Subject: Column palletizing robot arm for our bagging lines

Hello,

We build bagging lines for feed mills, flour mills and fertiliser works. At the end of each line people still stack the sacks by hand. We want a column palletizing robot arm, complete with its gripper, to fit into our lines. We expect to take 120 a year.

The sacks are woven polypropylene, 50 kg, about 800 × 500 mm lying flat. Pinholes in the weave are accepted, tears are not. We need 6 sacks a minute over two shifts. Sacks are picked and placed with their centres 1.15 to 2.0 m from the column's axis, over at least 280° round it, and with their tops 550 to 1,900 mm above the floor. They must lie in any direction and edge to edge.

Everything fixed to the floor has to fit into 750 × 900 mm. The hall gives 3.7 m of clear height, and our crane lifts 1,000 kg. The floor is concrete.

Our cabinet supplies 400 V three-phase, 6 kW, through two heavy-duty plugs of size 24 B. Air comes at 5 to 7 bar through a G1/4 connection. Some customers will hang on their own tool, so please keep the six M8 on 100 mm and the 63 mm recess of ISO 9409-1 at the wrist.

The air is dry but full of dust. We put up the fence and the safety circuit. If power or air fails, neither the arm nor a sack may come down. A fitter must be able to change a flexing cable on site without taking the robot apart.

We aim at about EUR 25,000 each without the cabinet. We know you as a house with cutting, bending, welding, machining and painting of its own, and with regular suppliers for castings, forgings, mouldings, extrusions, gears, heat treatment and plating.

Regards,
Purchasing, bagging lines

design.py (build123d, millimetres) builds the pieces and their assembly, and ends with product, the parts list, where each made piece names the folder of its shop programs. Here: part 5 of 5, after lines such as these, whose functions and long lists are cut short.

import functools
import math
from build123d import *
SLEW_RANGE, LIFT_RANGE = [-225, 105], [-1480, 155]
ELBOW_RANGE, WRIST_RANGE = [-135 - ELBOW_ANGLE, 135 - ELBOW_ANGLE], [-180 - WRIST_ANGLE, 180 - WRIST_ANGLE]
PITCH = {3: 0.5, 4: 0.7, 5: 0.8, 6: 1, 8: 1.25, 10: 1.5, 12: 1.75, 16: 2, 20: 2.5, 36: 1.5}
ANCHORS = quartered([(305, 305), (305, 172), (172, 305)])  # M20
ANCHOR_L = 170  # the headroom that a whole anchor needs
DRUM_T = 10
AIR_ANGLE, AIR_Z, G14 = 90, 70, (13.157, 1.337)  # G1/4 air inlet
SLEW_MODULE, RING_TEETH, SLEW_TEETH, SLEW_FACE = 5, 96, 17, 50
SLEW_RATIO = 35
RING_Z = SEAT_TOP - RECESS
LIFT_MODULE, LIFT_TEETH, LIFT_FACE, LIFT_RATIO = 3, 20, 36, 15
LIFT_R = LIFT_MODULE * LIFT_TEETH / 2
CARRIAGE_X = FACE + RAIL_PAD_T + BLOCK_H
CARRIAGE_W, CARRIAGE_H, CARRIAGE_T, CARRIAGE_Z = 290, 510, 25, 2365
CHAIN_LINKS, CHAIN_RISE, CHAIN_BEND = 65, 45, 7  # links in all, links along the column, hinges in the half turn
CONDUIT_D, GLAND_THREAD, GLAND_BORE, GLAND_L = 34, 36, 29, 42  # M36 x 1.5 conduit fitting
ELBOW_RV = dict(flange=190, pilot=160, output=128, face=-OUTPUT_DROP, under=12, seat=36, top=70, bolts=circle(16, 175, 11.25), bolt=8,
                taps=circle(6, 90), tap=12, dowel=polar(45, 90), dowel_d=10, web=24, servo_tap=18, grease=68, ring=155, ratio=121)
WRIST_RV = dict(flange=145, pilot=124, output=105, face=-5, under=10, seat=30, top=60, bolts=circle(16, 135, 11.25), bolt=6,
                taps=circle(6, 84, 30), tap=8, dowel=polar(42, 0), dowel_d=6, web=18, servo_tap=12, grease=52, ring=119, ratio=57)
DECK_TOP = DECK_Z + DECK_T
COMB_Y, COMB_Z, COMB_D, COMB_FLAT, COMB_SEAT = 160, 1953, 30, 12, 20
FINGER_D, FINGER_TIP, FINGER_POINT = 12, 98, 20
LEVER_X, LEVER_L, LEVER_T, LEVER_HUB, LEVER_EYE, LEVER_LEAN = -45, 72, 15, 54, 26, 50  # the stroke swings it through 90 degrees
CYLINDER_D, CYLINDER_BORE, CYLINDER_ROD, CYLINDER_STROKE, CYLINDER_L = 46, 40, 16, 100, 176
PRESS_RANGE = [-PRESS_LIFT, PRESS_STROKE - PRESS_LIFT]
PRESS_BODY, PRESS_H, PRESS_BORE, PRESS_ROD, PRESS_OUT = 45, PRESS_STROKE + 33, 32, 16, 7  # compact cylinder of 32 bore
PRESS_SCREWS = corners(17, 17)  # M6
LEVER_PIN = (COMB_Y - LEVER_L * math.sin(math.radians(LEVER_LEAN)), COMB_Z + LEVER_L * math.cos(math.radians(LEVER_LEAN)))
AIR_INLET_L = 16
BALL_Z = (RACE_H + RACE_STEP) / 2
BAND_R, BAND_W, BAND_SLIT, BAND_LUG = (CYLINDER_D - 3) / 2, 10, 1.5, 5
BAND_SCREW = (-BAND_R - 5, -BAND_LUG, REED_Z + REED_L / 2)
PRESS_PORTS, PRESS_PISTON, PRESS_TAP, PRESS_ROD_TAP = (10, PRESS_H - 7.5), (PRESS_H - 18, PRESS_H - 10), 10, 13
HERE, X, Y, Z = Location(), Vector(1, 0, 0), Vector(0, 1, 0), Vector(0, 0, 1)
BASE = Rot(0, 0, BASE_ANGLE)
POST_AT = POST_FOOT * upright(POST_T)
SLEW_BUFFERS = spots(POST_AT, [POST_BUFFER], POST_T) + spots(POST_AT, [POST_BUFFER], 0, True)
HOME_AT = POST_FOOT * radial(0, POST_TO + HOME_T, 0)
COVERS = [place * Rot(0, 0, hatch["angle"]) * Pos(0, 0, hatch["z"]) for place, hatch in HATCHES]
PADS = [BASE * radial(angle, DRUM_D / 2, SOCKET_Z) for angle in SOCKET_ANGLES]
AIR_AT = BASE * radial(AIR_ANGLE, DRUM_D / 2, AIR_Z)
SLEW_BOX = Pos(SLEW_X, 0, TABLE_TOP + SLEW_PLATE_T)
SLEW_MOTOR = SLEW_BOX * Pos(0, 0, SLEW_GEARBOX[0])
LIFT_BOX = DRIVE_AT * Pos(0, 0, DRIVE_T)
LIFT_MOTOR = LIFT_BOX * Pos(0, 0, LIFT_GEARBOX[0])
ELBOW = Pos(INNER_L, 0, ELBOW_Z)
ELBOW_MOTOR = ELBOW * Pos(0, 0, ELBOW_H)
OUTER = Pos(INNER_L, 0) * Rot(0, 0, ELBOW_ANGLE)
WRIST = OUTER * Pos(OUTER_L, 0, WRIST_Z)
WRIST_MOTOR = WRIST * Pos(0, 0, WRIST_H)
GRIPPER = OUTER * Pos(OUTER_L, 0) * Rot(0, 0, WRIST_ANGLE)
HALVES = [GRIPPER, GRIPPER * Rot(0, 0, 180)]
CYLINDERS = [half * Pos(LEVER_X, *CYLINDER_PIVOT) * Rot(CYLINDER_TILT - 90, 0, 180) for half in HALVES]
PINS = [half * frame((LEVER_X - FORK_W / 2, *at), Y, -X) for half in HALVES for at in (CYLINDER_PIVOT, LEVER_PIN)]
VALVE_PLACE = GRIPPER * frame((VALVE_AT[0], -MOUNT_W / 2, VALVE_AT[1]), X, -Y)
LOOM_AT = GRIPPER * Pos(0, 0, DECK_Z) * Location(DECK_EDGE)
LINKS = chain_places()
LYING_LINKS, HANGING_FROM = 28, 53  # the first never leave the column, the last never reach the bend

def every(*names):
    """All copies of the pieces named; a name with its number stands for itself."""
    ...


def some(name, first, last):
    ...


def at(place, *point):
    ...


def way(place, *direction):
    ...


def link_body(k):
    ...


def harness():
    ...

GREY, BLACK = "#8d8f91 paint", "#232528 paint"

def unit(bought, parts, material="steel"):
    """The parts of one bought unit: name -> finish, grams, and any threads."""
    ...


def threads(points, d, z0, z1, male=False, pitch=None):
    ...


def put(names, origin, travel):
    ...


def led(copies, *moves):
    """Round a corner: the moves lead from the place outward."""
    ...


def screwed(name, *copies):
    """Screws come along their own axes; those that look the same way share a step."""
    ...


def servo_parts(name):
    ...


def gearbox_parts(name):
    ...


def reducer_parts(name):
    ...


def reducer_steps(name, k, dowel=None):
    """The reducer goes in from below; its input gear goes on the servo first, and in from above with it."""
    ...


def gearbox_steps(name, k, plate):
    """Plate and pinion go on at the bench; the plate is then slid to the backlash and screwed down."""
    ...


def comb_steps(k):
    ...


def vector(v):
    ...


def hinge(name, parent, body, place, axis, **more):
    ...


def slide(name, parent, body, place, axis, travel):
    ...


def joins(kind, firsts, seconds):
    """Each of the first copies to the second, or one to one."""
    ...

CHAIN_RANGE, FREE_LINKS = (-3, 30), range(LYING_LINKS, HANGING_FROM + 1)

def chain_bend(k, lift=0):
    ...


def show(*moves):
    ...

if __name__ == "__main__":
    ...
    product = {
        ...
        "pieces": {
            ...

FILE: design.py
            **unit("grommet for a 12 hole", {"Box grommet": ("black rubber", 0.8)}, "rubber EPDM"),
            **unit("edge guard profile, 300 long", {"Edge guard": ("black rubber", 12)}, "rubber EPDM"),
            **unit("edge guard profile, 250 long", {"Window guard": ("black rubber", 12)}, "rubber EPDM"),
            **unit("conduit fitting M36x1.5 for 34 corrugated conduit", {"Conduit fitting": ("black plastic", 40, threads([(0, 0)], GLAND_THREAD, 0, -8, True))}, "PA6"),
            **unit("heavy-duty socket Han 24 B, 24 poles, 500 V 16 A, with cable clamp frame", {"Power socket": ("#77797b paint", 330)}, "aluminium"),
            **unit("heavy-duty socket Han 24 B, 64 poles, 250 V 10 A, with cable clamp frame", {"Signal socket": ("#77797b paint", 330)}, "aluminium"),
            **unit("air bulkhead G1/4, quick coupling to 8 mm tube", {"Air inlet": ("nickel", 40, threads([(0, 0)], G14[0], 0, -DRUM_T, True, G14[1]))}, "brass"),
            **unit("inductive block sensor 18 x 18 x 36, 24 V PNP, 5 mm", {"Limit sensor": ("#c9a03a plastic", 22)}, "ABS"),
            **unit("sensor and actuator distribution block, 4-pole M8 ports with two signals each, 24 V 4 A", {"Distribution block": ("#d08a55 plastic", 140)}, "PA6"),
            **unit(CYLINDER := "air cylinder, 40 bore, 100 stroke, 10 bar, with an 860 N end lock at the rod end, rear eye, rod clevis and a 24 V position sensor",
                   {"Comb cylinder": ("aluminium", 520), "Comb cylinder rod": ("chrome", 480)}),

            **unit(CYLINDER, {"Reed switch": ("black plastic", 5, [{"male": False, "d": 3, "pitch": PITCH[3], "from": [BAND_SCREW[0], BAND_SLIT / 2, BAND_SCREW[2]], "to": [BAND_SCREW[0], BAND_LUG, BAND_SCREW[2]]}])}, "PA6"),
            **unit("compact air cylinder, 32 bore, 80 stroke, 10 bar", {"Press cylinder": ("aluminium", 400, threads(PRESS_SCREWS, 6, 0, PRESS_TAP)),
                                                                        "Press cylinder rod": ("chrome", 180, threads([(0, 0)], 8, -PRESS_OUT, PRESS_ROD_TAP - PRESS_OUT))}),
            **unit("flanged linear ball bushing LMF12UU", {"Guide bushing": ("nickel", 76)}),
            **unit("valve block with two bistable 5/2 solenoid valves, 24 V 3 W, a 4-pole plug and a regulator for each, inlet check valve, exhaust throttles", {"Valve block": (BLACK, 820)}, "aluminium"),
        },
        "bodies": {
            "base": every("Floor plate"),
            "column": every("Inner race", "Inner race seal", "Ring balls", "Inner race screw", "Turntable", "Skirt", "Skirt lip", "Access plug", "Earth lug-2", "Earth screw-2", "Sensor lug", "Sensor holder", "Holder screw", "Limit sensor", "Sensor screw", "Stop spacer", "Stop arm",
                            "Stop arm screw", "Striker", "Zone dog", "Dog washer", "Dog screw", "Sensor clamp", "Sensor clamp screw", "Skirt cover", "Column cover", *every("Hatch screw")[4:], "Slew plate", "Slew plate washer", "Slew plate screw",
                            "Box seal", "Box pad", "Coupler shelf", "Clamp bar", "Clamp jaw", "Clamp washer", "Clamp screw", "Cap plug", "Motor coupler", "Encoder coupler", "Air coupler", *gearbox_parts("Slew")[:2], *servo_parts("Slew"), "Slew servo screw", "Slew gearbox screw", "Column foot",
                            "Foot screw", "Foot dowel", "Column", "Column cap", "Tall gusset", "Low gusset", "Rail pad", "Rack pad", "Stop bar", "Lift buffer", "Rail", "Rail screw", "Rack", "Rack screw",
                            "Edge guard", "Back grommet", "Sensor grommet", "Box grommet", "Board spacer", "Sensor board", "Board screw", "Junction box", "Box screw", "Chain fixed end", "Fixed end screw")
            + some("Chain link", 1, LYING_LINKS),
            **{link_body(k): some("Chain link", k + 1, k + 1 if k < HANGING_FROM else CHAIN_LINKS) for k in FREE_LINKS},
            "slew pinion": every("Slew pinion", "Slew gearbox output", "End washer-1", "Pinion screw-1"),
            "slew rotor": every("Slew rotor", "Slew gearbox input", "Coupling screw-1"),
            "carriage": every("Carriage", "Guide block", "Block screw", "Drive plate", "Drive plate washer", "Drive plate screw", *gearbox_parts("Lift")[:2], *servo_parts("Lift"), "Lift servo screw",
                              "Lift gearbox screw", "Limit flag", "Flag screw", "Chain bracket", "Bracket screw", "Chain moving end", "Moving end screw", "Arm flange", "Arm screw", "Arm dowel", "Inner tube", "Upper cheek",
                              "Lower cheek", "Upper haunch", "Lower haunch", "Window guard", "Distribution block", "Distribution screw", "Arm grommet", "Conduit fitting-1", "Fold stop", "Elbow housing",
                              *reducer_parts("Elbow")[:4], "Grease plug-1", "Grease plug-2", "Elbow reducer screw", *servo_parts("Elbow"), "Elbow servo screw"),
            "lift pinion": every("Lift pinion", "Lift gearbox output", "End washer-2", "Pinion screw-2"),
            "lift rotor": every("Lift rotor", "Lift gearbox input", "Coupling screw-2"),
            "outer arm": every("Elbow hub", "Hub plate", *reducer_parts("Elbow")[4:], "Grease plug-5", "Hub screw", "Hub dowel", "Hub cover", "Cover screw", "Outer tube", "Fold lug", "Arm gland", "Conduit fitting-2", "Wrist housing",
                               *reducer_parts("Wrist")[:4], "Grease plug-3", "Grease plug-4", "Wrist reducer screw", *servo_parts("Wrist"), "Wrist servo screw"),
            "elbow rotor": every("Elbow rotor", "Elbow reducer input", "Coupling screw-3"),
            "gripper": every("Neck", *reducer_parts("Wrist")[4:], "Grease plug-6", "Neck screw", "Neck dowel", "Mount dowel", "Switch coupler", "Loom clip", "Loom screw", "Mount plate", "Tool screw", "Mount screw", "Cross bar", "Side plate", "Far side plate", "Side screw", "Deck", "Deck screw",
                             "Bearing post", "Post screw", "Comb bearing outer ring", "Hanger", "Hanger screw", "Clevis pin-1", "Clevis pin-3", "Pin clip-1", "Pin clip-3", "Press cylinder", "Press screw", "Guide bushing", "Bushing screw", "Valve block", "Valve screw"),
            "wrist rotor": every("Wrist rotor", "Wrist reducer input", "Coupling screw-4"),
            **{f"comb {k}": [f"{name}-{k}" for name in ("Comb shaft", "Lever", "Lever key", "Lever set screw")] + [copy for name in ("Finger", "Finger nut") for copy in some(name, 7 * k - 6, 7 * k)]
               + [copy for name in ("Comb bearing inner ring", "Shaft washer", "Shaft screw") for copy in some(name, 2 * k - 1, 2 * k)] for k in (1, 2)},
            **{f"barrel {k}": [f"Comb cylinder-{k}", f"Reed switch-{k}", f"Band screw-{k}"] for k in (1, 2)},
            **{f"rod {k}": [f"Comb cylinder rod-{k}", f"Clevis pin-{2 * k}", f"Pin clip-{2 * k}"] for k in (1, 2)},
            "press plate": every("Press plate", "Press cylinder rod", "Pillar", "Press plate screw", "Guide rod", "Guide rod screw"),
        },
        # All welds are MAG, and each weldment is stress-relieved before it is machined. The column's foot and the arm's flange are finished first, and stay bolted to a thick jig plate
        # through welding and furnace. They are the datums from which the rail and rack pads and the elbow's seats are then cut; its servo's face is cut from its reducer's seat.
        # The ring's two seats, the turntable's top and the outer arm's seats are cut last too.
        "joins": [
            *joins("weld", ["Drum", "Base gusset"], ["Floor plate"]), *joins("weld", ["Base gusset", "Ring seat", "Stop post", "Socket pad"], ["Drum"]),
            *joins("weld", ["Turntable", "Skirt lip", "Sensor lug", "Striker"], ["Skirt"]), *joins("weld", ["Striker"], ["Turntable"]),
            *joins("weld", ["Column", "Tall gusset", "Low gusset"], ["Column foot"]),
            *joins("weld", ["Column cap", "Tall gusset", "Low gusset", "Rail pad", "Rack pad", "Stop bar", "Coupler shelf", "Clamp bar"], ["Column"]),
            *joins("weld", ["Inner tube", "Upper cheek", "Lower cheek", "Upper haunch", "Lower haunch"], ["Arm flange"]),
            *joins("weld", ["Upper cheek", "Lower cheek", "Upper haunch", "Lower haunch", "Elbow housing", "Fold stop"], ["Inner tube"]),
            *joins("weld", ["Upper cheek", "Lower cheek"], ["Upper haunch", "Lower haunch"]),
            *joins("weld", ["Elbow hub", "Wrist housing", "Fold lug"], ["Outer tube"]), *joins("weld", ["Hub plate"], ["Elbow hub"]),
            # The m6 dowels are a tap fit in H7; the floors of their holes keep them captive
            *joins("press", ["Foot dowel"], ["Turntable"]), *joins("press", ["Arm dowel"], ["Carriage"]), *joins("press", ["Hub dowel"], ["Elbow reducer output"]), *joins("press", ["Neck dowel"], ["Wrist reducer output", "Neck"]),
            *joins("press", ["Comb bearing outer ring"], ["Bearing post"]), *joins("press", ["Comb bearing inner ring"], ["Comb shaft"]), *joins("press", ["Access plug"], ["Column foot"]),
            *joins("press", ["Mount dowel"], ["Cross bar"]), *joins("glue", ["Box seal", "Box pad"], ["Junction box"]), *joins("glue", ["Slew buffer plate"], ["Slew buffer"]),
            *joins("snap", ["Pin clip"], ["Clevis pin"]),
            # Every link of the chain hinges on the next; those that never reach the bend are listed as rigid
            *joins("snap", some("Chain link", 1, LYING_LINKS), ["Chain fixed end", *some("Chain link", 1, LYING_LINKS - 1)]),
            *joins("snap", some("Chain link", HANGING_FROM + 2, CHAIN_LINKS), some("Chain link", HANGING_FROM + 1, CHAIN_LINKS - 1)),
            *joins("snap", ["Edge guard", "Back grommet", "Sensor grommet"], ["Column"]), *joins("snap", ["Arm grommet"], ["Inner tube"]),
            *joins("snap", ["Box grommet"], ["Junction box"]), *joins("snap", ["Window guard"], ["Inner tube"]),
            *joins("clamp", ["Reed switch"], ["Comb cylinder"]),  # by its band clip
        ],
        "joints": [
            hinge("slew", "base", "column", (0, 0, RING_Z + BALL_Z), Z, range=SLEW_RANGE),
            slide("lift", "column", "carriage", (CARRIAGE_X, 0, CARRIAGE_Z), Z, LIFT_RANGE),
            hinge("elbow", "carriage", "outer arm", at(ELBOW, 0, 0, 25), Z, range=ELBOW_RANGE),
            hinge("wrist", "outer arm", "gripper", at(WRIST, 0, 0, 25), Z, range=WRIST_RANGE),
            hinge("slew pinion", "column", "slew pinion", SLEW_BOX.position, Z),
            hinge("slew rotor", "column", "slew rotor", SLEW_MOTOR.position, Z),
            hinge("lift pinion", "carriage", "lift pinion", LIFT_BOX.position, X),
            hinge("lift rotor", "carriage", "lift rotor", LIFT_MOTOR.position, X),
            hinge("elbow rotor", "carriage", "elbow rotor", ELBOW_MOTOR.position, Z),
            hinge("wrist rotor", "outer arm", "wrist rotor", WRIST_MOTOR.position, Z),
            *[joint for k, half, cylinder in zip((1, 2), HALVES, CYLINDERS) for joint in (
                hinge(f"comb {k}", "gripper", f"comb {k}", at(half, 0, COMB_Y, COMB_Z), way(half, -1, 0, 0)),
                hinge(f"barrel {k}", "gripper", f"barrel {k}", cylinder.position, way(half, 1, 0, 0)),
                slide(f"grip {k}", f"barrel {k}", f"rod {k}", at(cylinder, 0, 0, CYLINDER_L), way(cylinder, 0, 0, 1), [0, CYLINDER_STROKE]))],
            slide("press", "gripper", "press plate", at(GRIPPER, 0, 0, DECK_TOP), -Z, PRESS_RANGE),
            *[hinge(link_body(k), link_body(k - 1), link_body(k), LINKS[k].position, X, limp=True, range=[round(end - chain_bend(k), 1) for end in CHAIN_RANGE]) for k in FREE_LINKS],
        ],
        "loops": [{"between": [f"rod {k}", f"comb {k}"], "at": vector(at(half, LEVER_X, *LEVER_PIN)), "axis": vector(way(half, 1, 0, 0))} for k, half in zip((1, 2), HALVES)]
        + [{"between": [link_body(CHAIN_LINKS - 1), "carriage"], "at": vector(LINKS[-1].position), "axis": vector(X)}],
        "stops": [{"joint": joint, "at": end, "between": [f"{name} rod-{k}", f"{name}-{k}"]}
                  for joint, name, k, ends in (("grip 1", "Comb cylinder", 1, (0, CYLINDER_STROKE)), ("grip 2", "Comb cylinder", 2, (0, CYLINDER_STROKE)), ("press", "Press cylinder", 1, PRESS_RANGE)) for end in ends],
        "couples": [
            {"follows": "slew pinion", "drive": "slew", "ratio": RING_TEETH / SLEW_TEETH, "between": ["Slew pinion-1", "Outer race-1"]},
            {"follows": "slew rotor", "drive": "slew pinion", "ratio": SLEW_RATIO, "between": ["Slew gearbox input-1", "Slew gearbox output-1"], "unit": True},
            {"follows": "lift pinion", "drive": "lift", "ratio": -math.degrees(1 / LIFT_R), "between": ["Lift pinion-1", "Rack-1"]},
            {"follows": "lift rotor", "drive": "lift pinion", "ratio": LIFT_RATIO, "between": ["Lift gearbox input-1", "Lift gearbox output-1"], "unit": True},
            {"follows": "elbow rotor", "drive": "elbow", "ratio": ELBOW_RV["ratio"], "between": ["Elbow reducer input-1", "Elbow reducer output-1"], "unit": True},
            {"follows": "wrist rotor", "drive": "wrist", "ratio": WRIST_RV["ratio"], "between": ["Wrist reducer input-1", "Wrist reducer output-1"], "unit": True},
        ],
        # Rated: the motor's rated torque through its gearing, less losses. Peak: the drive's current limit. At it the slew gearbox gives 460 N m and bears 11.5 kN, the lift's 255 N m and 9 kN;
        # the brakes ask less. The controller brakes each axis to a stop within its range. If it or the mains fails, the brakes stop the loaded slew in 21 degrees and the elbow in 10;
        # a slew buffer, 2.4 degrees past the range, takes a run-in at jog speed, to 24 degrees a second. In a crash from full speed the post bends, by 15 degrees at most, and takes the rest.
        # The elbow's fold stop lies 21 degrees past its range. The wrist has no stop, so that it can reach every angle.
        # The combs work at a regulated 5 bar and shut with their fingers level. Each is then held by 37 N m of air and 51 of its cylinder's end lock, which needs no air;
        # a bag on the points asks 24 at rest, and 59 at an emergency stop with the press on it. The press is regulated to 2 bar.
        "drives": [
            {"joint": "slew", "by": ["Slew stator-1", "Slew rotor-1"], "rated": 1150, "peak": 2600, "speed": 90, "brake": True},
            {"joint": "lift", "by": ["Lift stator-1", "Lift rotor-1"], "rated": 3000, "peak": 8500, "speed": 600, "brake": True},
            {"joint": "elbow", "by": ["Elbow stator-1", "Elbow rotor-1"], "rated": 350, "peak": 1000, "speed": 120, "brake": True},
            {"joint": "wrist", "by": ["Wrist stator-1", "Wrist rotor-1"], "rated": 100, "peak": 300, "speed": 200, "brake": False},
            *[{"joint": f"grip {k}", "by": [f"Comb cylinder-{k}", f"Comb cylinder rod-{k}"], "rated": 628, "peak": 628, "speed": 200, "brake": False} for k in (1, 2)],
            {"joint": "press", "by": ["Press cylinder-1", "Press cylinder rod-1"], "rated": 160, "peak": 160, "speed": 150, "brake": False},
        ],
        "tools": [{"on": "Deck-1", "at": vector(at(GRIPPER, 0, 0, COMB_Z - FINGER_TIP)), "payload_kg": 50}],
        # Supply, from the cabinet through the two sockets in the drum; the cabinet's breakers, drives, encoder batteries, safety relay and stop buttons are left out.
        #   Earth: the power socket's own pole, a wire each to base and column; each arm by the earth core and the bare flange of its servo
        #   400 V drive outputs, power socket, 16 A a pole, earth in each cable:
        #     slew servo   4.5 A, 10.2 A peak  slew power cable 4 x 1.5 + 2 x 0.75
        #     lift servo   4.5 A, 12.8 A peak  lift power cable 4 x 1.5 + 2 x 0.75
        #     elbow servo  2.8 A, 8.0 A peak   elbow power cable 4 x 1 + 2 x 0.5
        #     wrist servo  1.8 A, 5.4 A peak   wrist power cable 4 x 0.75
        #   24 V from the brake relay, power socket: the slew, lift and elbow brakes, 0.9, 0.9 and 0.7 A, by the pair in each power cable
        #   5 V 0.2 A from each drive, signal socket: one shielded encoder cable for each of the four servos
        #   24 V 1 A from the cabinet's supply, signal socket, to the sensor board, fused there:
        #     two slew home sensors and two lift limit sensors, each on its own lead, to four inputs of the controller
        #     four valve coils of 0.13 A from four outputs, by the 8-core arm signal cable and the distribution block; each valve has a port and a cable of its own, with two lines and 0 V
        #     two reed switches on the comb cylinders, each by a coupler in the deck, a cable to its port and the arm signal cable to an input
        #   The cables and the hose that run in the chain part at the couplers inside the column, so that they are renewed from its hatch.
        #   From the sockets to the first clamp all lines are torsion grade, for 180 degrees a metre. They are clamped with the slew at mid-range, and 1.3 m take its 165 degrees each way.
        #   Each servo's thermal protector reports through its encoder cable, and its drive limits the current.
        #   A stop button or the gate opens the safety relay: the drives brake to a stop, the brakes fall in, then they lose their torque. The valves keep their place.
        #   Air, 5 to 7 bar: inlet in the drum, 8 mm hose to the valve block, 6 mm hoses to both ends of the three cylinders; the end locks keep the combs shut if it fails
        "cables": harness(),
        # Before the lift servo comes off, the carriage is lowered onto its buffers: the brake goes with the servo. Column and machine are craned by an eye bolt in the cap; the machine is anchored last, on its site.
        "order": [
            put("Floor plate", Z, 50), put("Drum", Z, 50), put("Base gusset", Z, 320), put("Stop post", way(POST_AT, 1, 0, 0), 60),
            *[put(f"Socket pad-{k + 1}", way(pad, 0, 0, 1), 30) for k, pad in enumerate(PADS)], put("Ring seat", Z, 150),
            *screwed("Levelling screw"), put("Earth lug-1", -Z, 20), *screwed("Earth screw", 1),
            put("Power socket", way(PADS[0], 0, 0, 1), 70), put("Signal socket", way(PADS[1], 0, 0, 1), 70), *screwed("Socket screw"), *screwed("Air inlet"),
            *[put([f"Slew buffer-{k + 1}", f"Slew buffer plate-{k + 1}"], way(place, 0, 0, 1), 40) for k, place in enumerate(SLEW_BUFFERS)],
            put(["Outer race", "Inner race", "Ring balls", "Outer race seal", "Inner race seal"], Z, 130), *screwed("Outer race screw"),
            {"group": "turntable", "steps": [put("Turntable", Z, 50), put("Skirt", Z, 150), put("Skirt lip", -Z, 20), put("Sensor lug", -X, 40), put("Striker", X, 40), put("Foot dowel", Z, 30)]},
            put("@turntable", Z, 160), *screwed("Inner race screw"),
            {"group": "column", "steps": [
                put("Column foot", Z, 50), put("Column", Z, 50), put("Clamp bar", Z, 1700), put("Coupler shelf", Z, 1500), put("Rack pad", X, 50), put("Rail pad", X, 50), put("Stop bar", X, 50), put("Low gusset", X, 130),
                *[put(some("Tall gusset", 2 * k + 1, 2 * k + 2), side, 130) for k, side in enumerate((Y, -X, -Y))], put("Column cap", Z, 30),
                put("Rail", X, 50), *screwed("Rail screw"), put("Rack", X, 50), *screwed("Rack screw"), put(some("Guide block", 1, 2), Z, 800), put(some("Guide block", 3, 4), Z, 400), *screwed("Lift buffer")]},
            put("@column", Z, 240), *screwed("Foot screw"), put("Access plug", Z, 20), put("Earth lug-2", -Y, 20), *screwed("Earth screw", 2),
            *gearbox_steps("Slew", 1, "Slew plate"), *[put(name, way(cover, 1, 0, 0), 30) for name, cover in zip(("Drum cover", "Skirt cover"), COVERS)], *screwed("Hatch screw", *range(1, 9)),
            put("Sensor holder", Z, 40), *screwed("Holder screw"), put(some("Limit sensor", 1, 2), Z, 40), put("Sensor clamp", Z, 20), *screwed("Sensor clamp screw"),
            put("Home flag", way(HOME_AT, 0, 0, 1), 40), put("Home flag washer", way(HOME_AT, 0, 0, 1), 20), *screwed("Home flag screw"),
            put(some("Limit sensor", 3, 4), Y, 30), *screwed("Sensor screw"),
            put("Stop spacer", Z, 30), put("Stop arm", Z, 30), *screwed("Stop arm screw"), put("Zone dog", X, 70), put("Dog washer", Z, 20), *screwed("Dog screw"),
            {"group": "carriage", "steps": [put("Carriage", X, 50), put("Arm dowel", X, 30)]}, put("@carriage", X, 60), *screwed("Block screw"), put("Limit flag", Y, 60), *screwed("Flag screw"),
            *gearbox_steps("Lift", 2, "Drive plate"),
            {"group": "inner arm", "steps": [
                put("Arm flange", X, 50), put("Inner tube", X, 50), put("Upper haunch", Z, 90), put("Lower haunch", -Z, 90), put("Upper cheek", Z, 90), put("Lower cheek", -Z, 90), put("Elbow housing", X, 60),
                put("Fold stop", -Z, 150), put("Arm grommet", Z, 20), *screwed("Conduit fitting", 1)]},
            put("@inner arm", X, 60), *screwed("Arm screw"), put("Window guard", -Y, 25), put("Distribution block", -Y, 30), *screwed("Distribution screw"),
            *reducer_steps("Elbow", 3, "Hub dowel"),
            {"group": "outer arm", "steps": [
                put("Outer tube", Z, 50), put("Elbow hub", way(OUTER, -1, 0, 0), 60), put("Wrist housing", way(OUTER, 1, 0, 0), 60), put("Fold lug", Z, 30), put("Hub plate", Z, 30), *screwed("Arm gland"), *screwed("Conduit fitting", 2)]},
            put("@outer arm", -Z, 50), *screwed("Hub screw"), put("Hub cover", -Z, 70), *screwed("Cover screw"),
            *reducer_steps("Wrist", 4, "Neck dowel-1"),
            {"group": "neck", "steps": [put("Neck", Z, 50), put("Neck dowel-2", -Z, 25)]},
            put("@neck", -Z, 40), *screwed("Neck screw"), put("Mount plate", -Z, 30), *screwed("Tool screw"),
            {"group": "gripper", "steps": [
                put("Deck", Z, 50), put(["Press cylinder", "Press cylinder rod"], Z, 60), *screwed("Press screw"), put("Guide bushing", Z, 40), *screwed("Bushing screw"),
                put(["Side plate", "Far side plate"], Z, 100), *screwed("Deck screw"), put("Cross bar", Z, 60), *screwed("Side screw"),
                put("Mount dowel", Z, 25), put("Switch coupler", Z, 40), put("Loom clip", way(LOOM_AT, 0, 0, 1), 20), *screwed("Loom screw"),
                put("Hanger", -Z, 30), *screwed("Hanger screw"), *[put([f"{name}-{k}" for name in ("Comb cylinder", "Comb cylinder rod", "Reed switch")], -Z, 80) for k in (1, 2)], *screwed("Band screw"),
                *screwed("Clevis pin", 1, 3), *[put(f"Pin clip-{k}", way(PINS[k - 1], -1, 0, 0), 20) for k in (1, 3)],
                *comb_steps(1), *comb_steps(2), *screwed("Post screw"),
                *screwed("Clevis pin", 2, 4), *[put(f"Pin clip-{k}", way(PINS[k - 1], -1, 0, 0), 20) for k in (2, 4)],
                put("Pillar", -Z, 120), put("Guide rod", -Z, 220), put("Press plate", -Z, 140), *screwed("Press plate screw"), *screwed("Guide rod screw"),
                put("Valve block", way(VALVE_PLACE, 0, 0, 1), 120), *screwed("Valve screw")]},
            put("@gripper", -Z, 60), *screwed("Mount screw"),
            led(every("Motor coupler", "Encoder coupler", "Air coupler"), Z * 45, Y * 130),
            put(some("Clamp jaw", 1, 2), Y, 270), put(some("Clamp jaw", 3, 4), Y, 250), put("Clamp washer", Y, 230), *screwed("Clamp screw"), put("Column cover", Y, 30), *screwed("Hatch screw", *range(9, 15)),
            put("Edge guard", -Y, 20), put("Back grommet", -X, 20), put("Sensor grommet", Y, 20), *screwed("Board spacer"), put("Sensor board", -Y, 30), *screwed("Board screw"),
            {"group": "box", "steps": [put("Junction box", -Y, 60), put("Box grommet", -Z, 15), put("Box pad", Y, 80), put("Box seal", Y, 80)]},
            put("@box", -Y, 80), *screwed("Box screw"), put("Chain bracket", -Y, 60), *screwed("Bracket screw"),
            {"group": "chain", "steps": [put(every("Chain link")[::2], Z, 50), {"put": every("Chain link")[1::2] + every("Chain fixed end", "Chain moving end"), "in_place": "opened"}]},
            put("@chain", -X, 230), *screwed("Fixed end screw"), *screwed("Moving end screw"),
            *[led(every("Anchor screw")[k::4], Z * ANCHOR_L, way(BASE, *ANCHORS[k], 0)) for k in range(4)], *screwed("Cap plug"),
        ],
        "show": show(
            (2.1, {"lift": -1170, "elbow": -40, "wrist": -56, "press": PRESS_RANGE[0]}),
            (0.6, {"grip 1": CYLINDER_STROKE, "grip 2": CYLINDER_STROKE, "press": 30}),
            (1.4, {"lift": -450, "slew": -50, "elbow": 10}),
            (1.3, {"lift": -720, "slew": -100, "elbow": 70, "wrist": 34}),
            (0.6, {"grip 1": 0, "grip 2": 0, "press": PRESS_RANGE[1]}),
            (1.8, {"lift": 0, "slew": 0, "elbow": 0, "wrist": 0, "press": 0})),
        # Rack and lift pinion run open, and the fingers are pointed: the robot works inside a fence.
        "stands": False,
        "mounted": every("Floor plate", "Anchor screw"),
        "carries": [{"on": every("Finger"), "newtons": 490}],
        "spec": {
            "grams": 820000,
            "volts": 400, "watts": 6000,
            "loads": [{"on": "Finger-4", "newtons": 105, "way": vector(way(GRIPPER, 0, 1, 0)), "at": vector(at(GRIPPER, 0, COMB_Y, COMB_Z - FINGER_TIP + FINGER_POINT))},  # three times a finger's share
                      {"joint": "comb 1", "newton_metres": 59}],  # a bag on the points at an emergency stop
            "mates": [["Air inlet-1", "G1/4"], ["Neck-1", "PCD 100"]],
            "flows": [{"of": "air", "bar": 7, "in": vector(at(AIR_AT, 0, 0, 28)), "out": vector(at(AIR_AT, 0, 0, 2 - AIR_INLET_L)), "bore": 5}],  # on to the valve by its hose
        },
    }
